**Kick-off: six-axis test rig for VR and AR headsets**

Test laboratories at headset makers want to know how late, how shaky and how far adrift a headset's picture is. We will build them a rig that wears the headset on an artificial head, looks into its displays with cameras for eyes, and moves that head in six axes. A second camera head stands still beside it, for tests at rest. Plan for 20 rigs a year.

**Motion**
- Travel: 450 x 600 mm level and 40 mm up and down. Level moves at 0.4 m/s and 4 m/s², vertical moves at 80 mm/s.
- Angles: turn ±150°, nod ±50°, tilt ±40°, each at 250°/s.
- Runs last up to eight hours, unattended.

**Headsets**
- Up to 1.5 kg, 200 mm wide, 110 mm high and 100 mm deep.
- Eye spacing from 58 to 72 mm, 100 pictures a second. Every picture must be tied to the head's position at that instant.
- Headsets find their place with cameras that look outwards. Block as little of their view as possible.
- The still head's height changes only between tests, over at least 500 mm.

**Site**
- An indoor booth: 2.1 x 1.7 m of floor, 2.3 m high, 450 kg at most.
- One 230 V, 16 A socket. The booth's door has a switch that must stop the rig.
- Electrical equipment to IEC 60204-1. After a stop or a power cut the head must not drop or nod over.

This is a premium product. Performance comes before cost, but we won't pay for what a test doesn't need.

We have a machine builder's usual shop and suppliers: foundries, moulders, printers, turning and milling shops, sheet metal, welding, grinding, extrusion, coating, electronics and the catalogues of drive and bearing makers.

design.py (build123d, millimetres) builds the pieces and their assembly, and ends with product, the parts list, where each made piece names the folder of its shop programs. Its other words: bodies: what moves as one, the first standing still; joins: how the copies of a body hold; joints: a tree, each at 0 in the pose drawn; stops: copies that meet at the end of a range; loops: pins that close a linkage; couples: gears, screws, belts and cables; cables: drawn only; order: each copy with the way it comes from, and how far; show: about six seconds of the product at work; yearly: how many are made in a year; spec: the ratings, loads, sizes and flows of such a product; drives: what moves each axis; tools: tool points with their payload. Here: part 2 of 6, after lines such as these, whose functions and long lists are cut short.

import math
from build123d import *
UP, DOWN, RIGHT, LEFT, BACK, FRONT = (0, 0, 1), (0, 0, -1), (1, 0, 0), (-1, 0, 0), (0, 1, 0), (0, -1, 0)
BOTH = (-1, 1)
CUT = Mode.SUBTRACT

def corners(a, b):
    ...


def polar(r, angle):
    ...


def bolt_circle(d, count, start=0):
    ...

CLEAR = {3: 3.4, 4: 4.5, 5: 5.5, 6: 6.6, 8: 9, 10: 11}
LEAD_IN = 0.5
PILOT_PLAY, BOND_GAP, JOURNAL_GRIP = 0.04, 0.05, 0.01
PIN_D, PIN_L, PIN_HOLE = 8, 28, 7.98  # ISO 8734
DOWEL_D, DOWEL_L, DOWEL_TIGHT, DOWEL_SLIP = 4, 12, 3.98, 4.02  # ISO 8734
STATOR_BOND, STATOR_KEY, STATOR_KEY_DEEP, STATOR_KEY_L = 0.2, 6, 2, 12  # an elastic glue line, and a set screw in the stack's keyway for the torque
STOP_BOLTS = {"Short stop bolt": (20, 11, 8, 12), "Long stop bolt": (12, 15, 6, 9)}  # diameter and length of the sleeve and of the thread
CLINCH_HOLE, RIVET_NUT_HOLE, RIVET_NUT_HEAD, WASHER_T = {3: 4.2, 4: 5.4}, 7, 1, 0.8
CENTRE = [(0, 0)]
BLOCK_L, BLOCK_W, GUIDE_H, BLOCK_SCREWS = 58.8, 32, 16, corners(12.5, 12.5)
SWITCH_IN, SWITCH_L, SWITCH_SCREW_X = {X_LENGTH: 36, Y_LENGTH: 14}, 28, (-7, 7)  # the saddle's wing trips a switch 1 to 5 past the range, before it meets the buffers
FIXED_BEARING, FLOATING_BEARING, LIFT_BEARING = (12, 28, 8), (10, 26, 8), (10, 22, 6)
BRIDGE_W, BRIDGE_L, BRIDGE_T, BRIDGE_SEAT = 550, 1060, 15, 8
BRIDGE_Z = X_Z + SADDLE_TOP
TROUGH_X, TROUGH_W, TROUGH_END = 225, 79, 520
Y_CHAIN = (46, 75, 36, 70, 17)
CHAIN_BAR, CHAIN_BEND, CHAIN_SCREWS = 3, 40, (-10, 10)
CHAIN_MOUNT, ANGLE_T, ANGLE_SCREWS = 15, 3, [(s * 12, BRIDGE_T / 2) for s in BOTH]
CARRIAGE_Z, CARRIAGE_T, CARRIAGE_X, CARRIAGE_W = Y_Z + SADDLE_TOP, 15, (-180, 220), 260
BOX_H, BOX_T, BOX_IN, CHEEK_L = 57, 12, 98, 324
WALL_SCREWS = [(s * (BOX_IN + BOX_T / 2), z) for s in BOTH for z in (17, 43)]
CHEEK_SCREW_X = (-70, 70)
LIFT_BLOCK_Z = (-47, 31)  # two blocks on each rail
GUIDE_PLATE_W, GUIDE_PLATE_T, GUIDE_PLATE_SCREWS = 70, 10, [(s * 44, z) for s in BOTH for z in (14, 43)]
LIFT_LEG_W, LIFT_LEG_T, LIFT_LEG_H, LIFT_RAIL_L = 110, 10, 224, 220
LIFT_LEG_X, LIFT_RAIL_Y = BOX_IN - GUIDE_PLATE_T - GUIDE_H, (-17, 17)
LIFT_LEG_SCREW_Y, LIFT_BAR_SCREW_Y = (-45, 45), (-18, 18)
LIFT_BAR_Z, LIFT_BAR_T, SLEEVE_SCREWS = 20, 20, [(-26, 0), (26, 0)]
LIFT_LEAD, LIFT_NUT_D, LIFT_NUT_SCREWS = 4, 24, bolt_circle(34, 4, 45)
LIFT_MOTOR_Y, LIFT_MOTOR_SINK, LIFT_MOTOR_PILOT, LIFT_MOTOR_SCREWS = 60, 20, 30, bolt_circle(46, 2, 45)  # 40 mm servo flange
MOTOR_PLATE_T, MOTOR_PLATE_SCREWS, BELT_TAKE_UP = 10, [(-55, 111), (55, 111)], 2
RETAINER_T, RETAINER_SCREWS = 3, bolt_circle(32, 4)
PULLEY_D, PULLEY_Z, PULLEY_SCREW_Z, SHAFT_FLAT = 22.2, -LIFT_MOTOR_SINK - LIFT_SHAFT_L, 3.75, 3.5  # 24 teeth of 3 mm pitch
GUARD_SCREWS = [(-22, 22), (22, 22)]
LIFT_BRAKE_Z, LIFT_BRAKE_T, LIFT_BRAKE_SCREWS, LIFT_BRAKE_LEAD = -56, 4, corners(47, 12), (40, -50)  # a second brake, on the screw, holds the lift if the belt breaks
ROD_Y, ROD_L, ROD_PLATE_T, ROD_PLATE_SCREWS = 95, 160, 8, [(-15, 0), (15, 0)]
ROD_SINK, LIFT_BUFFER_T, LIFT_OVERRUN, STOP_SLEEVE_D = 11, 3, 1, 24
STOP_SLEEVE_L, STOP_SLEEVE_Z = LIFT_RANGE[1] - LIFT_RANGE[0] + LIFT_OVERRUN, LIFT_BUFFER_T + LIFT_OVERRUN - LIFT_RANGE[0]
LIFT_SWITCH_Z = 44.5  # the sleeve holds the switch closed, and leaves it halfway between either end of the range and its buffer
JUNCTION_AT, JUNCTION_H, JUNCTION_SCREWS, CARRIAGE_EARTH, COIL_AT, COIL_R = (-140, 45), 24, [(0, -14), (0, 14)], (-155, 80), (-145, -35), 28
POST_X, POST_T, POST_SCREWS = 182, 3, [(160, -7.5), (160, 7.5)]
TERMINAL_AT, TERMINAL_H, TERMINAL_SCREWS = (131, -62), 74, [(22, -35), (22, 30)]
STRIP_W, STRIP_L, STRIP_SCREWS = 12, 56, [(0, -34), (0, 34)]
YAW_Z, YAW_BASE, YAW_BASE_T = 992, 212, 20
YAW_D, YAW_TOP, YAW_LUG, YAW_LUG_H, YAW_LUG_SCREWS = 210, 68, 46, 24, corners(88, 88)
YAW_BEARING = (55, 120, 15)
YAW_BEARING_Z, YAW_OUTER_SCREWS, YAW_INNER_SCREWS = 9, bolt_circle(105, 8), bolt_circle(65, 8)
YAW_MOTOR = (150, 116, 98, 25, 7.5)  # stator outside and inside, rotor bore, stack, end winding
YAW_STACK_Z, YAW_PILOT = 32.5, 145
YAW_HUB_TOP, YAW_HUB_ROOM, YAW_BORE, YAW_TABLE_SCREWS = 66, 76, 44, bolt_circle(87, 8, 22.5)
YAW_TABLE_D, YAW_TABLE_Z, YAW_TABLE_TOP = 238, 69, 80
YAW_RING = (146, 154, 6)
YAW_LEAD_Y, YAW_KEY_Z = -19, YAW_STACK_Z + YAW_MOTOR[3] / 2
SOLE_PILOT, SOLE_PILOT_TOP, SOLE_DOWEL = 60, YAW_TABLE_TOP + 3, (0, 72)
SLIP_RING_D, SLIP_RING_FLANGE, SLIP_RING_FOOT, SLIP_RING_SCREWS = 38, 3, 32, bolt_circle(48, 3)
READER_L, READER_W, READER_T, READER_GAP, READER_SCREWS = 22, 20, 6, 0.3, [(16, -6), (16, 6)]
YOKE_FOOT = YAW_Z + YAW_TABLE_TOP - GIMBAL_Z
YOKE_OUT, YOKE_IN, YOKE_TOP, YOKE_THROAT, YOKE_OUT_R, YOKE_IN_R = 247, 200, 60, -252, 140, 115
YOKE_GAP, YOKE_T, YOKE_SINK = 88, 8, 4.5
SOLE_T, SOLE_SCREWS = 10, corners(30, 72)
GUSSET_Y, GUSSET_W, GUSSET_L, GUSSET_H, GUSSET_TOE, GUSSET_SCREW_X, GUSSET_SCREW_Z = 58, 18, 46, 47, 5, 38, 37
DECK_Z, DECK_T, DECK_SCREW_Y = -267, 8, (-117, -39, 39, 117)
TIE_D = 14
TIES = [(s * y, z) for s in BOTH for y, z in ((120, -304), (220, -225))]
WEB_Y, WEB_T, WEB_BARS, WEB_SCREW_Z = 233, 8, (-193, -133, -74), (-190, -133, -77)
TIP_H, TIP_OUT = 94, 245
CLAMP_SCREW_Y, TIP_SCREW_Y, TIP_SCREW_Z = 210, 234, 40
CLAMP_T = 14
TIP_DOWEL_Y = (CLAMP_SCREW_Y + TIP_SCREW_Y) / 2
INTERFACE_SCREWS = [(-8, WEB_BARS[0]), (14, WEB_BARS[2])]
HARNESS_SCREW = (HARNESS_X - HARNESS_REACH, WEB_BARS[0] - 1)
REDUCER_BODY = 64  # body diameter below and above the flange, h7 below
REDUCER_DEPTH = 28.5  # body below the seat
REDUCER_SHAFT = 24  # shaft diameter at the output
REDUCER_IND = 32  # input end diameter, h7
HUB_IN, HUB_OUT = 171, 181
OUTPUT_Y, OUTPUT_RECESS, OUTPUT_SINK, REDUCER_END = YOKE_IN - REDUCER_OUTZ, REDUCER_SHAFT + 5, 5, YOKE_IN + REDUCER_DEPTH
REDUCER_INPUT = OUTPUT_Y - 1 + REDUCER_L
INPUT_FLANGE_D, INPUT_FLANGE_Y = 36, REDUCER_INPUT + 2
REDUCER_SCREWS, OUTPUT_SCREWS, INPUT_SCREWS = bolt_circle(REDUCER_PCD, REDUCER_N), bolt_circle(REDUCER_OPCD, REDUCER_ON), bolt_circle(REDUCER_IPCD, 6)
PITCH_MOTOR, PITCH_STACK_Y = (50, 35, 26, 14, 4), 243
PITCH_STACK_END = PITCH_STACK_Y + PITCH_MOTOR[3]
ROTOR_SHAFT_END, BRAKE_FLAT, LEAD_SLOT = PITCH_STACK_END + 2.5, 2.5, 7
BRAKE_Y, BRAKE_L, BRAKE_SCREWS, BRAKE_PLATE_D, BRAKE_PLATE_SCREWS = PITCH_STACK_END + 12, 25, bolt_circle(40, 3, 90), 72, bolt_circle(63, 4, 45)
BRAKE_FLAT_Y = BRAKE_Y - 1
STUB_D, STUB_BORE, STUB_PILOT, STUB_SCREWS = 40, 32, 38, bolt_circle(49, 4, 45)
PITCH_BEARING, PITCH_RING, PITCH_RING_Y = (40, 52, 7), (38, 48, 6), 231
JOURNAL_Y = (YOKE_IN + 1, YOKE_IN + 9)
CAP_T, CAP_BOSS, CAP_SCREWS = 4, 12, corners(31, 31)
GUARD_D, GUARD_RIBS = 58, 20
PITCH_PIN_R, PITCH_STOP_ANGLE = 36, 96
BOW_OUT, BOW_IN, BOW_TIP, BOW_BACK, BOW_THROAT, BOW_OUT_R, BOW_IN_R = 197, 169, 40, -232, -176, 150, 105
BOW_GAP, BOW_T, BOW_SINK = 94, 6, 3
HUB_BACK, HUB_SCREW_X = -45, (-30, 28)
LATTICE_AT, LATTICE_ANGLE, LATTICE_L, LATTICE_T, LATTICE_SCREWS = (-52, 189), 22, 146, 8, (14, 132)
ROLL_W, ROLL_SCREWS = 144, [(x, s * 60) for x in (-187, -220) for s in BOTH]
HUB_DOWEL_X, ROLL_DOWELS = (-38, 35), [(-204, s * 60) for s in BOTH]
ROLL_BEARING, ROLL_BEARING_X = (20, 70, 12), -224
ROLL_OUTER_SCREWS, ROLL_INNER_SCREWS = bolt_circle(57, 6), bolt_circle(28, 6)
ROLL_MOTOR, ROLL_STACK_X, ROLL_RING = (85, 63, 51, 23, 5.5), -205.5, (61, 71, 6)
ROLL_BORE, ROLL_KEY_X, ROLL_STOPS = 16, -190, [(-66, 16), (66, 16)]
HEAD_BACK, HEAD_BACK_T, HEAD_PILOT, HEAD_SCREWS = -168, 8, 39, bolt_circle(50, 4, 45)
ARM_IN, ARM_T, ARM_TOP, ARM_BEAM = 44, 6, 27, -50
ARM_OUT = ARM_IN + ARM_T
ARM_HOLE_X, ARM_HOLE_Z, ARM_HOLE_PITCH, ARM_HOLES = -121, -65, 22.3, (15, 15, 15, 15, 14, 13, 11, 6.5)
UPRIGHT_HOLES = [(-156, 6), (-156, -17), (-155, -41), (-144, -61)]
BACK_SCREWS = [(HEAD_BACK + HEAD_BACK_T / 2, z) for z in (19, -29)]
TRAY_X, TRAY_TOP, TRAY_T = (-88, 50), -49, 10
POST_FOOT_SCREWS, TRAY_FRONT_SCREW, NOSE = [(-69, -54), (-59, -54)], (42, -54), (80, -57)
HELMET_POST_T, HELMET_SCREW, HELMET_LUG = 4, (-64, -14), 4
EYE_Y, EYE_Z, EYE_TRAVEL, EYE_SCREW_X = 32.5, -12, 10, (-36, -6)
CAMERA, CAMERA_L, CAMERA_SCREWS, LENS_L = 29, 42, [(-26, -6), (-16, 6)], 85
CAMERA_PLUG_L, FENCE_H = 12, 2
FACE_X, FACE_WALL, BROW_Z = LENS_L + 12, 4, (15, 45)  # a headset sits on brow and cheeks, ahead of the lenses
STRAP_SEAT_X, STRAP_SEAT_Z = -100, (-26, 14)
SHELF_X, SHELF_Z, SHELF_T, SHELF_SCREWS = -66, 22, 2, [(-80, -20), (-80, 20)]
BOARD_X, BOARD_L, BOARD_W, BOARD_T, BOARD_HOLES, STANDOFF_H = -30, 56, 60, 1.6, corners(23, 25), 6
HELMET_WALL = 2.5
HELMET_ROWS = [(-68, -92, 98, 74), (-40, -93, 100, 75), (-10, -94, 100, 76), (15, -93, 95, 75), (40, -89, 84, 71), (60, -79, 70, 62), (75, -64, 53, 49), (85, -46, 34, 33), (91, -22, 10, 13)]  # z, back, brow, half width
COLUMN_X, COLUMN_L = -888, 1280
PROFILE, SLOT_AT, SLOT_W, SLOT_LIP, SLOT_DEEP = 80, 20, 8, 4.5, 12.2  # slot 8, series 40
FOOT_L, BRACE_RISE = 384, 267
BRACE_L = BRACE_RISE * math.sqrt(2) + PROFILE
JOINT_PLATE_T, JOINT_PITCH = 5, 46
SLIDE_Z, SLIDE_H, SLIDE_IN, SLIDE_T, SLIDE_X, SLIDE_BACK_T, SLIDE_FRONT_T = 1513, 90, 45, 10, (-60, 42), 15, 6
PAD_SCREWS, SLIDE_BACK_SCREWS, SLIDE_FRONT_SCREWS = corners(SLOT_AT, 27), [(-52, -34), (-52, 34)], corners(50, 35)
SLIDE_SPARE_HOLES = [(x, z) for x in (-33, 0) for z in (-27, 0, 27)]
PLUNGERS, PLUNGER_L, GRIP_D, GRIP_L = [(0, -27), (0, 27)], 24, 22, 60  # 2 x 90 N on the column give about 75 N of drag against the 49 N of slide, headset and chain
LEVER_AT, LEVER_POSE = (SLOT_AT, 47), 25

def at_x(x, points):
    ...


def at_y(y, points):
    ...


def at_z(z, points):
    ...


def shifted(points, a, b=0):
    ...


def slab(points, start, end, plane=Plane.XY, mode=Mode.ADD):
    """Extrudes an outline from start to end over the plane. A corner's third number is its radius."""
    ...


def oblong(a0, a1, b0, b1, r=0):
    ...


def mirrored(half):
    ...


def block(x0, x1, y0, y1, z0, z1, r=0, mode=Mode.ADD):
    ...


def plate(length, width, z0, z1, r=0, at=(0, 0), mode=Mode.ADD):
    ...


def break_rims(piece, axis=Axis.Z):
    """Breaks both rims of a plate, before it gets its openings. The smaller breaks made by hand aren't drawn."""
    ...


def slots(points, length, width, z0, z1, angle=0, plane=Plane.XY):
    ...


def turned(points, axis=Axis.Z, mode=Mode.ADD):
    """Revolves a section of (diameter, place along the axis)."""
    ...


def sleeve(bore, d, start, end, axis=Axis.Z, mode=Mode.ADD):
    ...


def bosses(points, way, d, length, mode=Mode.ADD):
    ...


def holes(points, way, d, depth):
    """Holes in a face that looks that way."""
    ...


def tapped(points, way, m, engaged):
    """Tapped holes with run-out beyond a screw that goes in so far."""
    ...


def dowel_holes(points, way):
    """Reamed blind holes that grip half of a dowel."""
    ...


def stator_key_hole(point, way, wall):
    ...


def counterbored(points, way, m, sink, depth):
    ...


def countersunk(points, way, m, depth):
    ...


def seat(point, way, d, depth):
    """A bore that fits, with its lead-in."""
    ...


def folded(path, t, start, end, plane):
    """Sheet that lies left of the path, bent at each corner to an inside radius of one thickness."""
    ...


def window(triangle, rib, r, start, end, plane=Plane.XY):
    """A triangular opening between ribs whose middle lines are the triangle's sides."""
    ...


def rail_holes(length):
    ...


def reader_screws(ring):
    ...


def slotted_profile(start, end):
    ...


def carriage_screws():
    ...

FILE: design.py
def make_carriage_plate():
    with BuildPart() as carriage:
        block(*CARRIAGE_X, -CARRIAGE_W / 2, CARRIAGE_W / 2, -CARRIAGE_T, 0, 4)
        break_rims(carriage)
        counterbored(at_z(0, carriage_screws()), UP, 5, 6, CARRIAGE_T)
        for s in BOTH:
            block(s * (LIFT_LEG_X - LIFT_LEG_T - 4), s * (BOX_IN + 1), -GUIDE_PLATE_W / 2 - 9, GUIDE_PLATE_W / 2 + 9, -CARRIAGE_T, 0, 6, CUT)
            holes([(0, s * ROD_Y, 0)], UP, CLEAR[8], CARRIAGE_T)
            holes([(0, s * ROD_Y, -CARRIAGE_T)], DOWN, 18, ROD_SINK)
            tapped([(x, s * (CARRIAGE_W - BOX_T) / 2, 0) for x in CHEEK_SCREW_X], UP, 5, CARRIAGE_T)
        seat((0, 0, 0), UP, LIFT_BEARING[1], 2 * LIFT_BEARING[2])  # two 7900 bearings, back to back
        holes([(0, 0, 0)], UP, 19, CARRIAGE_T)
        tapped(at_z(0, RETAINER_SCREWS), UP, 3, 7)
        plate(44, 44 + 2 * BELT_TAKE_UP, -CARRIAGE_T, 0, 6, (0, LIFT_MOTOR_Y), CUT)
        slots(MOTOR_PLATE_SCREWS, CLEAR[5] + 2 * BELT_TAKE_UP, CLEAR[5], -CARRIAGE_T, 0, 90)  # the motor plate shifts here to tighten the belt
        tapped(at_z(0, [CARRIAGE_EARTH] + shifted(JUNCTION_SCREWS, *JUNCTION_AT) + shifted(TERMINAL_SCREWS + STRIP_SCREWS, *TERMINAL_AT) + GUARD_SCREWS), UP, 4, CARRIAGE_T)
        tapped(at_z(0, POST_SCREWS), UP, 5, CARRIAGE_T)
        tapped(at_z(-CARRIAGE_T, LIFT_BRAKE_SCREWS), DOWN, 4, 6)
        holes([(*LIFT_BRAKE_LEAD, 0)], UP, 8, CARRIAGE_T)
    return carriage.part


def make_carriage_cheek():
    with BuildPart() as cheek:
        slab(mirrored([(CHEEK_L / 2, 0), (CHEEK_L / 2, BOX_H - 18, 4), (CHEEK_L / 2 - 42, BOX_H, 4)]), -BOX_T / 2, BOX_T / 2, Plane.XZ)
        counterbored(at_y(-BOX_T / 2, WALL_SCREWS), FRONT, 5, 6, BOX_T)
        counterbored([(x, 0, BOX_H) for x in CHEEK_SCREW_X], UP, 5, 17, BOX_H)
        tapped([(0, BOX_T / 2, LIFT_SWITCH_Z + z) for z in SWITCH_SCREW_X], BACK, 3, 4)
    return cheek.part


def lift_block_screws():
    return [p for y in LIFT_RAIL_Y for z in LIFT_BLOCK_Z for p in shifted(BLOCK_SCREWS, y, z)]


def make_carriage_wall():
    half = CARRIAGE_W / 2 - BOX_T
    with BuildPart() as wall:
        block(BOX_IN, BOX_IN + BOX_T, -half, half, 0, BOX_H)
        counterbored(at_x(BOX_IN + BOX_T, GUIDE_PLATE_SCREWS), RIGHT, 5, 6, BOX_T)
        for s in BOTH:
            tapped(at_y(s * half, WALL_SCREWS[2:]), (0, s, 0), 5, 10)
    return wall.part


def make_guide_plate():  # hangs through the carriage plate on its shoulders
    half, shoulder = GUIDE_PLATE_W / 2, 54
    with BuildPart() as guide:
        slab(mirrored([(shoulder, BOX_H), (shoulder, 0), (half, 0, 4.5), (half, LIFT_BLOCK_Z[0] - 18)]), BOX_IN - GUIDE_PLATE_T, BOX_IN, Plane.YZ)
        counterbored(at_x(BOX_IN, lift_block_screws()), RIGHT, 3, 3.5, GUIDE_PLATE_T)
        tapped(at_x(BOX_IN, GUIDE_PLATE_SCREWS), RIGHT, 5, GUIDE_PLATE_T)
    return guide.part


def make_motor_plate():
    bottom, (x, y) = -CARRIAGE_T - MOTOR_PLATE_T, MOTOR_PLATE_SCREWS[1]
    with BuildPart() as mount:
        slab(mirrored([(27, LIFT_MOTOR_Y - 26, 4), (27, y - 40, 10), (x + 9, y - 9, 4), (x + 9, y + 9, 4)]), bottom, -CARRIAGE_T)
        plate(44, 44, -LIFT_MOTOR_SINK, -CARRIAGE_T, 4.5, (0, LIFT_MOTOR_Y), CUT)
        seat((0, LIFT_MOTOR_Y, -LIFT_MOTOR_SINK), UP, LIFT_MOTOR_PILOT, MOTOR_PLATE_T)
        tapped(at_z(-LIFT_MOTOR_SINK, shifted(LIFT_MOTOR_SCREWS, 0, LIFT_MOTOR_Y)), UP, 4, MOTOR_PLATE_T)
        holes([(0, ROD_Y, -CARRIAGE_T)], UP, 22, MOTOR_PLATE_T)
        tapped(at_z(-CARRIAGE_T, MOTOR_PLATE_SCREWS), UP, 5, MOTOR_PLATE_T)
    return mount.part


def make_stop_sleeve():  # the lift's lower stop, and the flag of its limit switch
    with BuildPart() as stop:
        bosses([(0, 0, 0)], UP, STOP_SLEEVE_D, STOP_SLEEVE_L)
        holes([(0, 0, 0)], DOWN, CLEAR[8], STOP_SLEEVE_L - 16)
        tapped([(0, 0, STOP_SLEEVE_L)], UP, 8, 16)
    return stop.part


def make_terminal_box():
    with BuildPart() as box:
        plate(30, 84, 0, TERMINAL_H, 3)
        for x, y in TERMINAL_SCREWS:
            block(10, x + 6, y - 5, y + 5, 0, 2, 2)
        plate(26, 80, 0, TERMINAL_H - 2, 1, mode=CUT)
        block(-7, 7, 38, 43, 0, 70, mode=CUT)  # notches open to the rim: it drops over the landed cables
        block(-16, -12, -28, 16, 0, 68, mode=CUT)
        block(12, 16, -28, -11, 0, 60, mode=CUT)
        holes(at_z(2, TERMINAL_SCREWS), UP, CLEAR[4], 2)
    return box.part


def lift_bar_screws():
    return [(y, CARRIAGE_Z + CARRIAGE_T + LIFT_BAR_Z + LIFT_BAR_T / 2 - YAW_Z) for y in LIFT_BAR_SCREW_Y]


def make_lift_leg():
    with BuildPart() as leg:
        slab(mirrored([(LIFT_LEG_W / 2, 0), (LIFT_LEG_W / 2, -15), (26, -45, 12), (26, -LIFT_LEG_H, 6)]), LIFT_LEG_X - LIFT_LEG_T, LIFT_LEG_X, Plane.YZ)
        tapped([(LIFT_LEG_X - LIFT_LEG_T / 2, y, 0) for y in LIFT_LEG_SCREW_Y], UP, 5, 11)
        tapped([(LIFT_LEG_X, y, z + LIFT_RAIL_L / 2 - LIFT_LEG_H) for y in LIFT_RAIL_Y for z, _ in rail_holes(LIFT_RAIL_L)], RIGHT, 3, LIFT_LEG_T)
        counterbored(at_x(LIFT_LEG_X, lift_bar_screws()), RIGHT, 5, 5.5, LIFT_LEG_T)
        holes([(LIFT_LEG_X, s * 33, -20) for s in BOTH], RIGHT, 14, LIFT_LEG_T)
    return leg.part


def make_lift_bar():
    half = LIFT_LEG_X - LIFT_LEG_T
    with BuildPart() as bar:
        plate(2 * half, 50, 0, LIFT_BAR_T)
        seat((0, 0, 0), DOWN, LIFT_NUT_D, LIFT_BAR_T)
        holes(at_z(0, LIFT_NUT_SCREWS), DOWN, CLEAR[4], LIFT_BAR_T)
        tapped(at_z(LIFT_BAR_T, SLEEVE_SCREWS), UP, 3, 6)
        for s in BOTH:
            tapped([(s * half, y, LIFT_BAR_T / 2) for y in LIFT_BAR_SCREW_Y], (s, 0, 0), 5, 12)
    return bar.part


def make_bearing_retainer():
    with BuildPart() as retainer:
        sleeve(19, 42, 0, RETAINER_T)
        holes(at_z(RETAINER_T, RETAINER_SCREWS), UP, CLEAR[3], RETAINER_T)
    return retainer.part


def make_belt_guard():
    middle = (0, LIFT_MOTOR_Y / 2)
    with BuildPart() as guard:
        plate(32, LIFT_MOTOR_Y + 38, PULLEY_Z - 5, -CARRIAGE_T, 10, middle)
        plate(56, 14, -CARRIAGE_T - 3, -CARRIAGE_T, 4, (0, GUARD_SCREWS[0][1]))
        plate(28, LIFT_MOTOR_Y + 34, PULLEY_Z - 3, -CARRIAGE_T, 8, middle, CUT)
        block(-20, 20, LIFT_MOTOR_Y - 29, ROD_Y, -CARRIAGE_T - MOTOR_PLATE_T - 0.5, -CARRIAGE_T, mode=CUT)  # room for the motor plate
        holes(at_z(-CARRIAGE_T, GUARD_SCREWS), UP, CLEAR[4], 3)
        holes([(0, 0, PULLEY_Z - 3)], UP, 10, 2)  # the screw's end passes here to its brake
    return guard.part


def make_lift_brake_bracket():  # the brake's disc rubs on its underside, which is faced after folding and stays bare and dry
    top = LIFT_BRAKE_Z + LIFT_BRAKE_T
    with BuildPart() as bracket:
        folded(mirrored([(55, -CARRIAGE_T), (30, -CARRIAGE_T), (30, top)]), LIFT_BRAKE_T, -24, 24, Plane.XZ)
        holes([(0, 0, top)], UP, 12, LIFT_BRAKE_T)
        tapped(at_z(LIFT_BRAKE_Z, BRAKE_SCREWS), DOWN, 3, LIFT_BRAKE_T)
        holes(at_z(-CARRIAGE_T, LIFT_BRAKE_SCREWS), UP, CLEAR[4], LIFT_BRAKE_T)
    return bracket.part


def make_screw_guard():  # keeps the gimbal's cables off the lift screw
    with BuildPart() as guard:
        plate(62, 16, 0, 6, 4)
        bosses([(0, 0, 0)], UP, 18, 58)
        holes([(0, 0, 0)], DOWN, LIFT_NUT_D + 1, 3)
        holes([(0, 0, 0)], DOWN, 14, 58)
        holes(at_z(0, SLEEVE_SCREWS), DOWN, CLEAR[3], 6)
    return guard.part


def make_rod_plate():
    with BuildPart() as head:
        plate(42, 16, -ROD_PLATE_T, 0, 2)
        tapped([(0, 0, 0)], UP, 8, ROD_PLATE_T)
        holes(at_z(0, ROD_PLATE_SCREWS), UP, CLEAR[4], ROD_PLATE_T)
    return head.part


def make_chain_post():
    top = BRIDGE_Z + BRIDGE_SEAT + 2 * Y_CHAIN[3] - CARRIAGE_Z - CARRIAGE_T
    with BuildPart() as post:
        folded([(150, 0), (POST_X, 0), (POST_X, top - POST_T), (TROUGH_X + 25, top - POST_T)], POST_T, -CHAIN_MOUNT, CHAIN_MOUNT, Plane.XZ)
        holes(at_z(POST_T, POST_SCREWS), UP, CLEAR[5], POST_T)
        holes([(TROUGH_X + x, 0, top) for x in CHAIN_SCREWS], UP, CLINCH_HOLE[4], POST_T)
    return post.part


# ---------------------------------------------------------------- yaw unit

def leg_screws():
    return [(s * (LIFT_LEG_X - LIFT_LEG_T / 2), y) for s in BOTH for y in LIFT_LEG_SCREW_Y]


def make_yaw_base():
    pilot, top = YAW_PILOT - PILOT_PLAY, YAW_BASE_T + 2
    with BuildPart() as base:
        plate(YAW_BASE, YAW_BASE, 0, YAW_BASE_T, 6)
        turned([(0, YAW_BASE_T), (pilot, YAW_BASE_T), (pilot, top - LEAD_IN), (pilot - 2 * LEAD_IN, top), (0, top)])
        seat((0, 0, top), UP, YAW_BEARING[1], top - YAW_BEARING_Z)
        holes([(0, 0, YAW_BEARING_Z)], UP, 92, 1)
        plate(SLIP_RING_FOOT + 0.4, SLIP_RING_FOOT + 0.4, 0, top, 10.2, mode=CUT)  # keeps the slip ring's core from turning
        tapped(at_z(YAW_BEARING_Z, YAW_OUTER_SCREWS), UP, 5, YAW_BEARING_Z)
        tapped(at_z(YAW_BASE_T, YAW_LUG_SCREWS), UP, 6, 13)
        counterbored(at_z(YAW_BASE_T, leg_screws()), UP, 5, 6, YAW_BASE_T)
        tapped([(x, s * ROD_Y, 0) for s in BOTH for x, _ in ROD_PLATE_SCREWS], DOWN, 4, 8)
        tapped([(-YAW_BASE / 2, s * 48, YAW_BASE_T / 2) for s in BOTH], LEFT, 5, 8)
    return base.part


def make_yaw_housing():
    lug = YAW_BASE / 2 - 4 - YAW_LUG / 2
    with BuildPart() as housing:
        bosses([(0, 0, YAW_BASE_T)], UP, YAW_D, YAW_TOP - YAW_BASE_T)
        for at in corners(lug, lug):
            plate(YAW_LUG, YAW_LUG, YAW_BASE_T, YAW_BASE_T + YAW_LUG_H, 4, at)
        fillet([e for e in housing.edges().filter_by(Axis.Z) if abs(e.length - YAW_LUG_H) < 0.01 and abs(math.hypot(e.center().X, e.center().Y) - YAW_D / 2) < 0.01], 5)
        seat((0, 0, YAW_BASE_T), DOWN, YAW_PILOT, YAW_TOP)
        holes([(0, 0, YAW_TOP)], UP, YAW_RING[1] + 5, READER_T)
        seat((0, 0, YAW_TOP - READER_T), UP, YAW_MOTOR[0] + STATOR_BOND, YAW_TOP - READER_T - YAW_STACK_Z)
        block(60, 101, YAW_LEAD_Y - 6, 15, YAW_TOP - READER_T, YAW_TOP, 5, CUT)  # the encoder reader's pocket
        tapped(at_z(YAW_TOP - READER_T, reader_screws(YAW_RING)), UP, 3, 6)
        holes([(88, YAW_LEAD_Y, YAW_TOP)], UP, 11, YAW_TOP)
        block(60, YAW_D, YAW_LEAD_Y - 7, YAW_LEAD_Y + 7, YAW_BASE_T, YAW_BASE_T + 12, mode=CUT)  # way out for the leads
        counterbored(at_z(YAW_BASE_T + YAW_LUG_H, YAW_LUG_SCREWS), UP, 6, 6.5, YAW_LUG_H)
        stator_key_hole((0, YAW_D / 2, YAW_KEY_Z), BACK, (YAW_D - YAW_MOTOR[0]) / 2)
    return housing.part


def make_yaw_hub():
    pilot, rotor, foot = YAW_BEARING[0] - PILOT_PLAY, YAW_MOTOR[2] - PILOT_PLAY, YAW_BEARING_Z + YAW_BEARING[2]
    with BuildPart() as hub:
        turned([(YAW_BORE, foot - 4), (pilot - 1, foot - 4), (pilot, foot - 3.5), (pilot, foot), (78, foot), (78, foot + 2), (104, foot + 2), (104, YAW_STACK_Z - 2), (rotor, YAW_STACK_Z - 2),
                (rotor, YAW_HUB_TOP - LEAD_IN), (rotor - 1, YAW_HUB_TOP), (YAW_HUB_ROOM + 1, YAW_HUB_TOP), (YAW_HUB_ROOM, YAW_HUB_TOP - LEAD_IN), (YAW_HUB_ROOM, foot + 8), (YAW_BORE, foot + 8)])
        holes(at_z(foot, YAW_INNER_SCREWS), DOWN, CLEAR[5], 8)
        tapped(at_z(YAW_HUB_TOP, YAW_TABLE_SCREWS), UP, 5, 12)
    return hub.part


def gusset_screws():
    return corners(YOKE_GAP / 2 + YOKE_T + GUSSET_SCREW_X, GUSSET_Y)


def make_yaw_table():
    pilot, ring, spigot = (d - PILOT_PLAY for d in (YAW_HUB_ROOM, YAW_RING[0], SOLE_PILOT))
    with BuildPart() as table:
        turned([(SLIP_RING_D, YAW_HUB_TOP - 3), (pilot - 1, YAW_HUB_TOP - 3), (pilot, YAW_HUB_TOP - 2.5), (pilot, YAW_HUB_TOP), (ring - 1, YAW_HUB_TOP), (ring, YAW_HUB_TOP + LEAD_IN), (ring, YAW_TABLE_Z),
                (YAW_TABLE_D, YAW_TABLE_Z), (YAW_TABLE_D, YAW_TABLE_TOP - LEAD_IN), (YAW_TABLE_D - 1, YAW_TABLE_TOP), (spigot, YAW_TABLE_TOP), (spigot, SOLE_PILOT_TOP - LEAD_IN), (spigot - 1, SOLE_PILOT_TOP),
                (SLIP_RING_D + 1, SOLE_PILOT_TOP), (SLIP_RING_D, SOLE_PILOT_TOP - LEAD_IN)])
        countersunk(at_z(YAW_TABLE_TOP, YAW_TABLE_SCREWS), UP, 5, 20)
        tapped(at_z(YAW_TABLE_TOP, SOLE_SCREWS), UP, 6, 12)
        tapped(at_z(YAW_TABLE_TOP, gusset_screws()), UP, 4, 12)
        tapped(at_z(SOLE_PILOT_TOP, SLIP_RING_SCREWS), UP, 3, 5)
        holes(at_z(YAW_TABLE_TOP, [SOLE_DOWEL]), UP, DOWEL_TIGHT, 9)
    return table.part


# ---------------------------------------------------------------- yoke

def yoke_screws():
    right = [(GUSSET_Y, YOKE_FOOT + SOLE_T / 2), *((WEB_Y, z) for z in WEB_SCREW_Z), *((TIP_SCREW_Y, s * TIP_SCREW_Z) for s in BOTH)]
    return mirrored(right) + TIES + [(y, DECK_Z) for y in DECK_SCREW_Y]


def yoke_dowels():
    return [(0, YOKE_FOOT + SOLE_T / 2), *corners(TIP_DOWEL_Y, TIP_SCREW_Z)]


def between_yoke_plates(points, dowels=()):
    for s in BOTH:
        tapped(at_x(s * YOKE_GAP / 2, points), (s, 0, 0), 4, 8.5)
        if dowels:
            dowel_holes(at_x(s * YOKE_GAP / 2, dowels), (s, 0, 0))


def make_yoke_plate():
    outer = [(YOKE_IN, YOKE_TOP, 3), (YOKE_OUT, YOKE_TOP, 22), (YOKE_OUT, YOKE_FOOT, YOKE_OUT_R)]
    with BuildPart() as yoke:
        slab(mirrored([(YOKE_IN, YOKE_THROAT, YOKE_IN_R), *outer]), 0, YOKE_T, Plane.YZ)
        break_rims(yoke, Axis.X)
        counterbored(at_x(YOKE_T, yoke_screws()), RIGHT, 4, YOKE_SINK, YOKE_T)
        holes(at_x(YOKE_T, corners(CLAMP_SCREW_Y, TIP_SCREW_Z)), RIGHT, CLEAR[4], YOKE_T)
        holes(at_x(YOKE_T, yoke_dowels()), RIGHT, DOWEL_SLIP, YOKE_T)
        tapped([(YOKE_T, s * GUSSET_Y, YOKE_FOOT + GUSSET_SCREW_Z) for s in BOTH], RIGHT, 4, YOKE_T)
    return yoke.part


def make_yoke_sole():
    with BuildPart() as sole:
        plate(YOKE_GAP, 170, 0, SOLE_T)
        seat((0, 0, 0), DOWN, SOLE_PILOT, SOLE_T)
        holes(at_z(0, [SOLE_DOWEL]), DOWN, DOWEL_SLIP, SOLE_T)
        counterbored(at_z(SOLE_T, SOLE_SCREWS), UP, 6, 4, SOLE_T)
        between_yoke_plates([(s * GUSSET_Y, SOLE_T / 2) for s in BOTH], [(0, SOLE_T / 2)])
    return sole.part


def make_yoke_deck():
    with BuildPart() as deck:
        plate(YOKE_GAP, 250, -DECK_T / 2, DECK_T / 2)
        for y in (-78, 0, 78):
            plate(YOKE_GAP - 14, 60, -DECK_T / 2, DECK_T / 2, 8, (0, y), CUT)
        between_yoke_plates([(y, 0) for y in DECK_SCREW_Y])
    return deck.part


def make_yoke_web():
    side = YOKE_GAP / 2 - 3
    with BuildPart() as web:
        block(-YOKE_GAP / 2, YOKE_GAP / 2, -WEB_T / 2, WEB_T / 2, WEB_BARS[0] - 7, WEB_BARS[2] + 7)
        for low, high in ((WEB_BARS[0] + 3, WEB_BARS[1]), (WEB_BARS[1], WEB_BARS[2] - 3)):
            bay = [(-side, low), (side, low), (side, high), (-side, high)]
            for a, b in zip(bay, bay[1:] + bay[:1]):
                window([a, b, (0, (low + high) / 2)], 4, 3.5, -WEB_T / 2, WEB_T / 2, Plane.XZ)
        between_yoke_plates([(0, z) for z in WEB_SCREW_Z])
        tapped(at_y(-WEB_T / 2, INTERFACE_SCREWS + mirrored([HARNESS_SCREW])), FRONT, 3, WEB_T)
    return web.part


def make_yoke_tie():
    with BuildPart() as tie:
        bosses([(-YOKE_GAP / 2, 0, 0)], RIGHT, TIE_D, YOKE_GAP)
        between_yoke_plates(CENTRE)
    return tie.part


def make_yoke_cover():
    """Closes one bend of the yoke over the cables. Two ties pass through its eyes."""
    centre, half, r = Vector(YOKE_OUT - YOKE_OUT_R, YOKE_FOOT + YOKE_OUT_R), YOKE_GAP / 2 - 0.2, YOKE_OUT_R - 0.5
    with BuildPart() as cover:
        with BuildSketch(Plane.YZ):
            with Locations(centre):
                Circle(r)
                Circle(r - 2, mode=CUT)
                Rectangle(r, r, rotation=-20, align=(Align.MIN, Align.MAX), mode=Mode.INTERSECT)
                Rectangle(r, r, align=(Align.MIN, Align.MAX), mode=Mode.INTERSECT)
        extrude(amount=half, both=True)
        for tie in map(Vector, TIES[2:]):
            out = (tie - centre).normalized()
            root, side = centre + out * (r - 1), Vector(UP).cross(out) * 6
            for x in (-22, 16):
                slab([tuple(p)[:2] for p in (tie - side, root - side, root + side, tie + side)], x, x + 6, Plane.YZ)
                bosses([(x, tie.X, tie.Y)], RIGHT, TIE_D + 6, 6)
            holes([(half, tie.X, tie.Y)], RIGHT, TIE_D + 0.4, 2 * half)
    return cover.part


def make_yoke_gusset():
    with BuildPart() as gusset:
        slab([(0, 0), (GUSSET_L, 0), (GUSSET_L, GUSSET_TOE + 2), (12, GUSSET_H, 3), (0, GUSSET_H)], -GUSSET_W / 2, GUSSET_W / 2, Plane.XZ)
        for s in BOTH:
            slab([(4, 4, 3.5), (31, 4, 3.5), (31, 17, 3.5), (19, 31, 3.5), (4, 31, 3.5)], s * (GUSSET_W / 2 - 4), s * GUSSET_W / 2, Plane.XZ, CUT)
        holes([(15, GUSSET_W / 2, 18)], BACK, 14, GUSSET_W)
        counterbored([(GUSSET_SCREW_X, 0, GUSSET_H)], UP, 4, GUSSET_H - GUSSET_TOE, GUSSET_H)
        counterbored([(GUSSET_L, 0, GUSSET_SCREW_Z)], RIGHT, 4, GUSSET_L - 9, GUSSET_L)
    return gusset.part


def make_tip_clamp():
    with BuildPart() as clamp:
        slab(oblong(-10, 10, -7, 18, 3), 0, CLAMP_T, Plane.YZ)
        counterbored([(CLAMP_T, 0, 0)], RIGHT, 4, 5, CLAMP_T)
    return clamp.part


def tip_block():
    block(-YOKE_GAP / 2, YOKE_GAP / 2, YOKE_IN, TIP_OUT, -TIP_H / 2, TIP_H / 2)
    between_yoke_plates([(y, s * TIP_SCREW_Z) for y in (CLAMP_SCREW_Y, TIP_SCREW_Y) for s in BOTH], [(TIP_DOWEL_Y, s * TIP_SCREW_Z) for s in BOTH])


def make_drive_tip():
    with BuildPart() as tip:
        tip_block()
        bosses([(0, TIP_OUT, 0)], BACK, BRAKE_PLATE_D, PITCH_STACK_END - TIP_OUT)
        seat((0, YOKE_IN, 0), FRONT, REDUCER_BODY, REDUCER_DEPTH + 1)
        holes([(0, PITCH_STACK_END, 0)], BACK, PITCH_MOTOR[0] - 2.5, PITCH_STACK_END - YOKE_IN)
        seat((0, PITCH_STACK_END, 0), BACK, PITCH_MOTOR[0] + BOND_GAP, PITCH_MOTOR[3])
        tapped(at_y(YOKE_IN, REDUCER_SCREWS), FRONT, 3, 9)
        tapped(at_y(PITCH_STACK_END, BRAKE_PLATE_SCREWS), BACK, 3, 6)
    return tip.part


def pitch_stops():
    return [polar(-PITCH_PIN_R, s * PITCH_STOP_ANGLE) for s in BOTH]


def make_bearing_tip():
    with BuildPart() as tip:
        tip_block()
        seat((0, YOKE_IN, 0), FRONT, PITCH_BEARING[1], PITCH_BEARING[2] + 2)
        holes([(0, TIP_OUT, 0)], BACK, STUB_D + 9, TIP_OUT - YOKE_IN)
        block(-13, 13, PITCH_RING_Y, TIP_OUT, -TIP_H / 2, 0, mode=CUT)  # the encoder reader's pocket
        tapped([(x, PITCH_RING_Y, -r) for r, x in reader_screws(PITCH_RING)], BACK, 3, 6)
        tapped(at_y(YOKE_IN, pitch_stops()), FRONT, *STOP_BOLTS["Short stop bolt"][2:])
        tapped(at_y(TIP_OUT, CAP_SCREWS), BACK, 4, 7)
    return tip.part

def make_tip_cap():
    with BuildPart() as cap:
        plate(80, 80, 0, CAP_T, 9)
        bosses(at_z(0, CAP_SCREWS), UP, 14, CAP_BOSS)
        holes([(0, 0, CAP_T)], UP, STUB_D, CAP_T)
        counterbored(at_z(CAP_BOSS, CAP_SCREWS), UP, 4, 7, CAP_BOSS)
    return cap.part


def make_cable_guard():
    with BuildPart() as guard:
        turned([(STUB_BORE, -CAP_T), (STUB_D - 0.3, -CAP_T), (STUB_D - 0.3, 0), (GUARD_D - 4, 0), (GUARD_D - 4, 10), (STUB_BORE, 10)])
        fillet(guard.edges().filter_by(GeomType.CIRCLE).group_by(Axis.Z)[-1], 4.5)
        for k in range(GUARD_RIBS):
            slab([(STUB_BORE / 2 + 1, 0), (GUARD_D / 2, 0), (GUARD_D / 2, 12, 6), (STUB_BORE / 2 + 1, 12, 4)], -1.8, 1.8, Plane.XZ.rotated((0, 0, 9 + k * 360 / GUARD_RIBS)))
    return guard.part


def make_pitch_stub(grinding_stock=0):
    pilot, neck, ring = (d - PILOT_PLAY for d in (STUB_PILOT, STUB_D, PITCH_RING[0]))
    journal = STUB_D + JOURNAL_GRIP + 2 * grinding_stock  # k5, for a 6808 bearing
    with BuildPart() as stub:
        turned([(STUB_BORE + 1, HUB_OUT - 4), (pilot - 1, HUB_OUT - 4), (pilot, HUB_OUT - 3.5), (pilot, HUB_OUT), (58, HUB_OUT), (58, HUB_OUT + 7), (43, HUB_OUT + 7), (43, JOURNAL_Y[0]), (journal, JOURNAL_Y[0]), (journal, JOURNAL_Y[1] - LEAD_IN),
                (neck, JOURNAL_Y[1]), (neck, PITCH_RING_Y), (ring, PITCH_RING_Y), (ring, PITCH_RING_Y + 6.5), (ring - 1, PITCH_RING_Y + 7), (STUB_BORE + 1, PITCH_RING_Y + 7), (STUB_BORE, PITCH_RING_Y + 6.5), (STUB_BORE, HUB_OUT - 3.5)], Axis.Y)
        tapped(at_y(HUB_OUT, STUB_SCREWS), FRONT, 4, 7)
    return stub.part


def make_rotor_shaft():
    rotor, pin, pilot, rim, end = PITCH_MOTOR[2] - PILOT_PLAY, 5.98, REDUCER_IND + PILOT_PLAY, REDUCER_INPUT - 3, BRAKE_Y + 9
    with BuildPart() as shaft:
        turned([(0, REDUCER_INPUT), (pilot, REDUCER_INPUT), (pilot, rim + LEAD_IN), (pilot + 1, rim), (INPUT_FLANGE_D, rim), (INPUT_FLANGE_D, INPUT_FLANGE_Y), (29, INPUT_FLANGE_Y), (29, PITCH_STACK_Y - 2), (rotor, PITCH_STACK_Y - 2),
                (rotor, ROTOR_SHAFT_END - LEAD_IN), (rotor - 1, ROTOR_SHAFT_END), (pin, ROTOR_SHAFT_END), (pin, end - LEAD_IN), (pin - 1, end), (0, end)], Axis.Y)  # the rim centres it on the reducer's input
        holes(at_y(ROTOR_SHAFT_END, INPUT_SCREWS), BACK, 9, ROTOR_SHAFT_END - INPUT_FLANGE_Y)  # the screws go in along these flutes before the rotor is bonded
        holes(at_y(INPUT_FLANGE_Y, INPUT_SCREWS), BACK, CLEAR[3], INPUT_FLANGE_Y - REDUCER_INPUT)
        block(-4, 4, BRAKE_FLAT_Y, end, BRAKE_FLAT, 4, mode=CUT)  # flat for the brake's hub
    return shaft.part


def make_brake_plate():  # the brake's disc rubs on its outer face, which stays bare and dry
    room = PITCH_MOTOR[0] + 1
    with BuildPart() as disc:
        turned([(room, PITCH_STACK_END), (BRAKE_PLATE_D, PITCH_STACK_END), (BRAKE_PLATE_D, BRAKE_Y), (12, BRAKE_Y), (12, BRAKE_Y - 4.5), (room, BRAKE_Y - 4.5)], Axis.Y)
        holes(at_y(BRAKE_Y, BRAKE_PLATE_SCREWS), BACK, CLEAR[3], BRAKE_Y - PITCH_STACK_END)
        tapped(at_y(BRAKE_Y, BRAKE_SCREWS), BACK, 3, 4.5)
        block(-4, 4, PITCH_STACK_END, PITCH_STACK_END + LEAD_SLOT, -BRAKE_PLATE_D, 0, mode=CUT)  # way out for the motor's leads
    return disc.part


def make_brake_cover():
    end = BRAKE_Y + BRAKE_L + 6
    with BuildPart() as cover:
        turned([(50, BRAKE_Y), (BRAKE_PLATE_D, BRAKE_Y), (BRAKE_PLATE_D, BRAKE_Y + 2.5), (54, BRAKE_Y + 2.5), (54, end - 1), (52, end), (0, end), (0, end - 2), (50, end - 2)], Axis.Y)
        holes(at_y(BRAKE_Y, BRAKE_PLATE_SCREWS), FRONT, CLEAR[3], 2.5)
        holes([(0, BRAKE_Y + 16, -30)], DOWN, 5, 8)  # way out for the brake's lead
    return cover.part


# ---------------------------------------------------------------- cradle

def lattice_place(side):
    return Pos(LATTICE_AT[0], side * LATTICE_AT[1]) * Rot(0, 0, 180 + side * LATTICE_ANGLE)


def bow_screws():
    lattice = [tuple((lattice_place(s) * Pos(x, 0)).position)[:2] for s in BOTH for x in LATTICE_SCREWS]
    return ROLL_SCREWS + lattice + [(x, s * (HUB_IN + HUB_OUT) / 2) for x in HUB_SCREW_X for s in BOTH]


def hub_dowels(side=1):
    return [(x, side * (HUB_IN + HUB_OUT) / 2) for x in HUB_DOWEL_X]


def bow_dowels():
    return ROLL_DOWELS + hub_dowels(-1) + hub_dowels(1)


def between_bows(points, dowels=()):
    for s in BOTH:
        tapped(at_z(s * BOW_GAP / 2, points), (0, 0, s), 4, 7)
        if dowels:
            dowel_holes(at_z(s * BOW_GAP / 2, dowels), (0, 0, s))


def make_cradle_bow():
    half = [(BOW_IN, BOW_THROAT, BOW_IN_R), (BOW_IN, BOW_TIP, 4), (BOW_OUT, BOW_TIP, 8), (BOW_OUT, BOW_BACK, BOW_OUT_R)]
    with BuildPart() as bow:
        slab([(x, y, r) for y, x, r in mirrored(half)], 0, BOW_T)
        break_rims(bow)
        counterbored(at_z(BOW_T, bow_screws()), UP, 4, BOW_SINK, BOW_T)
        holes(at_z(BOW_T, bow_dowels()), UP, DOWEL_SLIP, BOW_T)
        for s in BOTH:
            slab([(-184, s * 76, 5), (-221, s * 76, 5), (-196, s * 120, 5), (-174, s * 116, 5)], 0, BOW_T, mode=CUT)
    return bow.part


def hub_plate():
    block(HUB_BACK, BOW_TIP, HUB_IN, HUB_OUT, -BOW_GAP / 2, BOW_GAP / 2)
    slots([(-1, s * 37) for s in BOTH], 40, 10, -HUB_OUT, -HUB_IN, plane=Plane.XZ)
    holes(at_y(HUB_IN, shifted(corners(31, 24), -1)), FRONT, 11, HUB_OUT - HUB_IN)
    between_bows([(x, (HUB_IN + HUB_OUT) / 2) for x in HUB_SCREW_X], hub_dowels())


def make_drive_hub():
    pilot = OUTPUT_RECESS - PILOT_PLAY
    with BuildPart() as hub:
        hub_plate()
        holes([(0, HUB_OUT, 0)], BACK, REDUCER_BODY + 6, HUB_OUT - OUTPUT_Y)  # seats on the reducer's output and clears its housing
        turned([(0, OUTPUT_Y), (pilot, OUTPUT_Y), (pilot, OUTPUT_Y + 0.5), (pilot - 0.6, OUTPUT_Y + 0.8), (0, OUTPUT_Y + 0.8)], Axis.Y)  # pilot in the output's recess
        holes([(0, HUB_IN, 0)], FRONT, REDUCER_SHAFT + 1, HUB_OUT - HUB_IN)
        counterbored(at_y(HUB_IN, OUTPUT_SCREWS), FRONT, 3, OUTPUT_SINK, HUB_OUT - HUB_IN)
    return hub.part


def make_cable_hub():
    with BuildPart() as hub:
        hub_plate()
        seat((0, HUB_OUT, 0), BACK, STUB_PILOT, HUB_OUT - HUB_IN)
        holes(at_y(HUB_OUT, STUB_SCREWS), BACK, CLEAR[4], HUB_OUT - HUB_IN)
        holes([(-PITCH_PIN_R, HUB_OUT, 0)], BACK, PIN_HOLE, HUB_OUT - HUB_IN)  # stop pin
    return hub.part


def make_cradle_lattice():
    side, bars = BOW_GAP / 2 - 3, (LATTICE_SCREWS[0], LATTICE_L / 2, LATTICE_SCREWS[1])
    with BuildPart() as web:
        block(bars[0] - 6, bars[2] + 6, -LATTICE_T / 2, LATTICE_T / 2, -BOW_GAP / 2, BOW_GAP / 2)
        for s in BOTH:
            for end in (bars[0] + 3, bars[2] - 3):
                for corner in ((end, 0), (bars[1], s * side)):
                    window([(end, s * side), (bars[1], 0), corner], 4, 3.5, -LATTICE_T / 2, LATTICE_T / 2, Plane.XZ)
        between_bows([(x, 0) for x in LATTICE_SCREWS])
    return web.part


def make_roll_housing():
    front = (BOW_THROAT, 0, 0)
    with BuildPart() as housing:
        block(BOW_BACK, BOW_THROAT, -ROLL_W / 2, ROLL_W / 2, -BOW_GAP / 2, BOW_GAP / 2)
        seat(front, RIGHT, ROLL_MOTOR[0] + STATOR_BOND, BOW_THROAT - ROLL_STACK_X)
        holes([front], RIGHT, ROLL_MOTOR[0] - 3, BOW_THROAT - ROLL_BEARING_X - 10)
        seat((ROLL_BEARING_X + 10, 0, 0), RIGHT, ROLL_BEARING[1], 10)
        holes([front], RIGHT, 46, BOW_THROAT - ROLL_BEARING_X + 1)
        holes([front], RIGHT, 22, BOW_THROAT - BOW_BACK)
        tapped(at_x(BOW_BACK, ROLL_OUTER_SCREWS), LEFT, 3, 7)
        tapped(at_x(BOW_THROAT, reader_screws(ROLL_RING)), RIGHT, 3, 6)
        tapped(at_x(BOW_THROAT, ROLL_STOPS), RIGHT, 6, 9)
        for s in BOTH:
            slab(oblong(s * 47, s * 68, -32, 32, 7), BOW_BACK, BOW_BACK + 34, Plane.YZ, CUT)
        holes([(ROLL_STACK_X - 4.2, ROLL_W / 2, 0)], BACK, 7, ROLL_W / 2)  # way out for the leads
        stator_key_hole((ROLL_KEY_X, -ROLL_W / 2, 0), FRONT, (ROLL_W - ROLL_MOTOR[0]) / 2)
        between_bows(ROLL_SCREWS, ROLL_DOWELS)
    return housing.part


def make_roll_shaft():
    pilot, rotor, ring, spigot = (d - PILOT_PLAY for d in (ROLL_BEARING[0], ROLL_MOTOR[2], ROLL_RING[0], HEAD_PILOT))
    foot, shoulder, collar = ROLL_BEARING_X + ROLL_BEARING[2], ROLL_STACK_X + ROLL_MOTOR[3] + 2, ROLL_RING[0] + 2.5
    with BuildPart() as shaft:
        turned([(ROLL_BORE, foot - 4), (pilot - 1, foot - 4), (pilot, foot - 3.5), (pilot, foot), (36, foot), (36, foot + 1.5), (rotor - 1, foot + 1.5), (rotor, foot + 2), (rotor, shoulder), (collar, shoulder), (collar, BOW_THROAT),
                (ring, BOW_THROAT), (ring, HEAD_BACK - LEAD_IN), (ring - 1, HEAD_BACK), (spigot, HEAD_BACK), (spigot, HEAD_BACK + 2.5), (spigot - 1, HEAD_BACK + 3), (35, HEAD_BACK + 3), (35, foot + 6), (ROLL_BORE, foot + 6)], Axis.X)
        holes(at_x(foot, ROLL_INNER_SCREWS), LEFT, CLEAR[3], 6)
        tapped(at_x(HEAD_BACK, HEAD_SCREWS), RIGHT, 6, 6)
    return shaft.part


# ---------------------------------------------------------------- heads

def make_head_arm():
    with BuildPart() as arm:
        slab([(HEAD_BACK, ARM_TOP), (HEAD_BACK + 25, ARM_TOP, 12), (HEAD_BACK + 25, ARM_BEAM, 14), (NOSE[0] + 7, ARM_BEAM, 6), (NOSE[0] + 7, -63, 6), (12, -76, 60), (HEAD_BACK, -80, 34)], -ARM_T / 2, ARM_T / 2, Plane.XZ)
        holes(at_y(ARM_T / 2, UPRIGHT_HOLES), BACK, 14, ARM_T)
        for k, d in enumerate(ARM_HOLES):
            holes([(ARM_HOLE_X + k * ARM_HOLE_PITCH, ARM_T / 2, ARM_HOLE_Z)], BACK, d, ARM_T)
        holes(at_y(ARM_T / 2, [*BACK_SCREWS, *POST_FOOT_SCREWS, TRAY_FRONT_SCREW]), BACK, CLEAR[3], ARM_T)
        tapped(at_y(ARM_T / 2, [NOSE]), BACK, 4, ARM_T)
    return arm.part


def between_arms(points):
    for s in BOTH:
        tapped(at_y(s * ARM_IN, points), (0, s, 0), 3, 7)


def make_head_back():
    with BuildPart() as back:
        block(HEAD_BACK, HEAD_BACK + HEAD_BACK_T, -ARM_IN, ARM_IN, -46, ARM_TOP)
        seat((HEAD_BACK, 0, 0), LEFT, HEAD_PILOT, HEAD_BACK_T)
        holes(at_x(HEAD_BACK, HEAD_SCREWS), LEFT, CLEAR[6], HEAD_BACK_T)
        between_arms(BACK_SCREWS)
    return back.part


def make_head_tray():
    bottom = TRAY_TOP - TRAY_T
    with BuildPart() as deck:
        block(*TRAY_X, -ARM_IN, ARM_IN, bottom, TRAY_TOP)
        for x in (-CAMERA_L - 3, 0):
            block(x, x + 3, -ARM_IN, ARM_IN, TRAY_TOP, TRAY_TOP + FENCE_H)  # ribs that guide the camera slides
        block(6, 34, -34, 34, bottom, TRAY_TOP, 6, CUT)
        block(-62, -4, -17, 17, bottom, TRAY_TOP, 6, CUT)
        slots([(x, s * EYE_Y) for x in EYE_SCREW_X for s in BOTH], EYE_TRAVEL + 4.2, 4.2, bottom, TRAY_TOP, 90)
        tapped(at_z(TRAY_TOP, SHELF_SCREWS), UP, 4, TRAY_T)
        between_arms([*POST_FOOT_SCREWS, TRAY_FRONT_SCREW])
    return deck.part


def make_camera_slide():
    top = EYE_Z - CAMERA / 2
    with BuildPart() as slide:
        plate(CAMERA_L - PILOT_PLAY, CAMERA + 4, TRAY_TOP, top + FENCE_H, 1, (-CAMERA_L / 2, 0))
        plate(CAMERA_L, CAMERA + PILOT_PLAY, top, top + FENCE_H, at=(-CAMERA_L / 2, 0), mode=CUT)  # fences that aim the camera
        counterbored(at_z(TRAY_TOP, CAMERA_SCREWS), DOWN, 3, 10, top - TRAY_TOP)
        tapped([(x, 0, TRAY_TOP) for x in EYE_SCREW_X], DOWN, 4, 10)
    return slide.part


def make_board_shelf():
    with BuildPart() as shelf:
        folded([(TRAY_X[0], TRAY_TOP), (SHELF_X, TRAY_TOP), (SHELF_X, SHELF_Z - SHELF_T), (0, SHELF_Z - SHELF_T)], SHELF_T, -BOARD_W / 2, BOARD_W / 2, Plane.XZ)
        for s in BOTH:
            slab(oblong(s * 22, s * BOARD_W, TRAY_TOP + 14, SHELF_Z - 20, 5), SHELF_X - SHELF_T, SHELF_X, Plane.YZ, CUT)  # the cameras' leads pass here
        holes(at_z(TRAY_TOP + SHELF_T, SHELF_SCREWS), UP, CLEAR[4], SHELF_T)
        holes(at_z(SHELF_Z, shifted(BOARD_HOLES, BOARD_X)), UP, CLINCH_HOLE[3], SHELF_T)
    return shelf.part


def make_trigger_board():
    with BuildPart() as board:
        plate(BOARD_L, BOARD_W, 0, BOARD_T)
        holes(at_z(BOARD_T, BOARD_HOLES), UP, 3.2, BOARD_T)
    return board.part


def make_face_rest():
    side = [(26, -49, 2), (34, -78, 2), (86, -84, 5), (103, -72, 5), (77, -6, 2), (62, -11, 2), (70, -42, 4)]
    room = [(20, -73), (85, -81), (99, -71), (71, 0), (20, 0)]
    half, (low, high) = ARM_OUT + FACE_WALL, BROW_Z
    with BuildPart() as rest:
        slab(side, -half, half, Plane.XZ)
        slab(room, -ARM_OUT, ARM_OUT, Plane.XZ, CUT)
        slots([(s * EYE_Y, EYE_Z + 4) for s in BOTH], 30, 26, 55, 110, 0, Plane.YZ)
        slab([(FACE_X - 2, -57), (FACE_X, -57), (FACE_X, -38, 2), (FACE_X - 9, -38)], -half, half, Plane.XZ)  # cheeks
        slab([(FACE_X - 2, -56), (FACE_X + 10, -46, 3), (FACE_X, -20), (FACE_X, low), (FACE_X - 8, low), (FACE_X - 9, 0), (76, -9)], -8, 8, Plane.XZ)  # nose
        slab([(FACE_X - 8, low), (FACE_X, low), (FACE_X, high, 3), (FACE_X - 5, high)], -half, half, Plane.XZ)  # brow
        for s in BOTH:
            slab([(63, -12), (77, -9), (FACE_X, low), (FACE_X - 5, high - 8)], s * ARM_OUT, s * half, Plane.XZ)  # temples
        slots([(60, y) for y in (-30, 0, 30)], 36, 20, -90, -70)
        for s in BOTH:
            holes(at_y(s * half, [NOSE]), (0, s, 0), CLEAR[4], FACE_WALL)
            holes(at_y(s * half, [TRAY_FRONT_SCREW]), (0, s, 0), CLEAR[3], FACE_WALL)
    return rest.part


def make_strap_seat():  # the back of the head, with two lips that keep a headset's strap
    (low, high), front, half, r = STRAP_SEAT_Z, POST_FOOT_SCREWS[1][0] + 6, ARM_OUT + FACE_WALL, 40
    with BuildPart() as hoop:
        for lip, z0, z1 in ((0, low, high), (3, low, low + 3), (3, high - 3, high)):
            slab([(front, -half), (front, half), (STRAP_SEAT_X - lip, half, r), (STRAP_SEAT_X - lip, -half, r)], z0, z1)
        block(STRAP_SEAT_X + FACE_WALL, 0, -ARM_OUT, ARM_OUT, low, high, r - FACE_WALL, CUT)
        for s in BOTH:
            slab(oblong(POST_FOOT_SCREWS[0][0] - 6, front, TRAY_TOP - TRAY_T, low + 12, 2), s * ARM_OUT, s * half, Plane.XZ)
        holes(at_y(half, POST_FOOT_SCREWS), BACK, CLEAR[3], 2 * half)
    return hoop.part


def make_helmet_post():
    x, z = HELMET_SCREW
    with BuildPart() as post:
        slab(oblong(x - 9, x + 9, -59, z + 6, 2), -HELMET_POST_T / 2, HELMET_POST_T / 2, Plane.XZ)
        holes([(a, HELMET_POST_T / 2, b + 7 * k) for a, b in POST_FOOT_SCREWS for k in range(5)], BACK, CLEAR[3], HELMET_POST_T)
        tapped([(x, HELMET_POST_T / 2, z)], BACK, 4, HELMET_POST_T)
    return post.part


def skull(inset):
    """The helmet's dome, lofted through full ovals."""
    def full(v):
        return math.copysign(abs(v) ** 0.76, v)

    with BuildPart() as dome:
        for z, back, brow, half in HELMET_ROWS:
            with BuildSketch(Plane.XY.offset(z - inset * max(z, 0) / HELMET_ROWS[-1][0])):
                with BuildLine():
                    Spline([((back + brow) / 2 + ((brow - back) / 2 - inset) * full(c), (half - inset) * full(s)) for c, s in bolt_circle(2, 12, 270)], periodic=True)
                make_face()
        loft()
    return dome.part


def make_helmet():
    outer, room = skull(0), skull(HELMET_WALL)
    post = ARM_OUT + HELMET_POST_T
    with BuildPart() as hollow:
        add(room)
        bosses(at_y(post, [HELMET_SCREW]), BACK, 12, 30, CUT)
    with BuildPart() as helmet:
        add(outer)
        split(bisect_by=Plane.XZ, keep=Keep.BOTTOM)
        add(hollow.part, mode=CUT)
        slab([(-110, -80), (-110, -40), (-30, -8, 90), (18, -8, 50), (68, -56), (73, -65), (110, -65), (110, -80)], -90, 90, Plane.XZ, CUT)  # arch over the ear
        slab([(42, 12, 7), (70, -32, 10), (115, -32), (115, 8)], -90, -12, Plane.XZ, CUT)  # eye socket
        slots([(0, -62)], 70, 20, 60, 110, 90, Plane.YZ)  # nose
        block(60, NOSE[0] + 8, 0, ARM_OUT, -80, ARM_BEAM + 1, mode=CUT)  # room for the arm's tip
        bosses(at_y(ARM_OUT, [NOSE]), BACK, 11, HELMET_LUG)
        for point, y in ((HELMET_SCREW, post), (NOSE, ARM_OUT)):
            counterbored(at_y(90, [point]), BACK, 4, 90 - y - HELMET_LUG, 91 - y)
        holes([(x, 90, z) for x in (-28, 4) for z in (2, 13, 24, 35, 46)] + [(x, 90, z) for x in (39, 49) for z in (21, 30, 39)], BACK, 2.5, 40)  # vents
        holes([(-37, 42, 100)], UP, 7, 50)
        mirror(about=Plane.XZ)
    return helmet.part


# ---------------------------------------------------------------- column

def make_column():
    with BuildPart() as column:
        slotted_profile(0, COLUMN_L)
    return column.part


def make_column_foot():
    with BuildPart() as foot:
        slotted_profile(0, FOOT_L)
        tapped(at_z(FOOT_L, corners(SLOT_AT, SLOT_AT)), UP, 8, 14)
    return foot.part


def make_brace():
    end = BRACE_L / 2
    with BuildPart() as brace:
        slotted_profile(-end - PROFILE, end + PROFILE)
        slab([(-PROFILE, PROFILE - end), (PROFILE, -PROFILE - end), (PROFILE, PROFILE + end), (-PROFILE, end - PROFILE)], -PROFILE, PROFILE, Plane.XZ, Mode.INTERSECT)  # mitres of 45 degrees
    return brace.part


def make_joint_plate():
    with BuildPart() as joint:
        plate(82, 38, 0, JOINT_PLATE_T, 2)
        holes([(s * JOINT_PITCH / 2, 0, JOINT_PLATE_T) for s in BOTH], UP, CLEAR[8], JOINT_PLATE_T)
    return joint.part


def slide_outline(x0, x1, ear):
    x, z = LEVER_AT
    lug = [(x + 10, SLIDE_H / 2, 4), (x + 10, z + 9, 6), (x - 10, z + 9, 6), (x - 10, SLIDE_H / 2, 4)] if ear else []
    return [(x0, -SLIDE_H / 2), (x1, -SLIDE_H / 2), (x1, SLIDE_H / 2), *lug, (x0, SLIDE_H / 2)]


def make_slide_side(ear=False):
    face = -SLIDE_IN - SLIDE_T
    with BuildPart() as side:
        slab(slide_outline(*SLIDE_X, ear), SLIDE_IN, SLIDE_IN + SLIDE_T, Plane.XZ)
        countersunk(at_y(face, PAD_SCREWS), FRONT, 4, SLIDE_T)
        countersunk(at_y(face, SLIDE_BACK_SCREWS), FRONT, 5, SLIDE_T)
        tapped(at_x(SLIDE_X[1], SLIDE_FRONT_SCREWS[:2]), RIGHT, 4, 10)
        if ear:
            tapped(at_y(face, SLIDE_SPARE_HOLES), FRONT, 4, SLIDE_T)
            holes(at_y(face, [LEVER_AT]), FRONT, CLEAR[6], SLIDE_T)
        else:
            tapped(at_y(face, PLUNGERS), FRONT, 16, SLIDE_T)
            tapped(at_y(face, CENTRE), FRONT, 8, SLIDE_T)
    return side.part


def make_slide_clamp_side():
    return make_slide_side(ear=True)
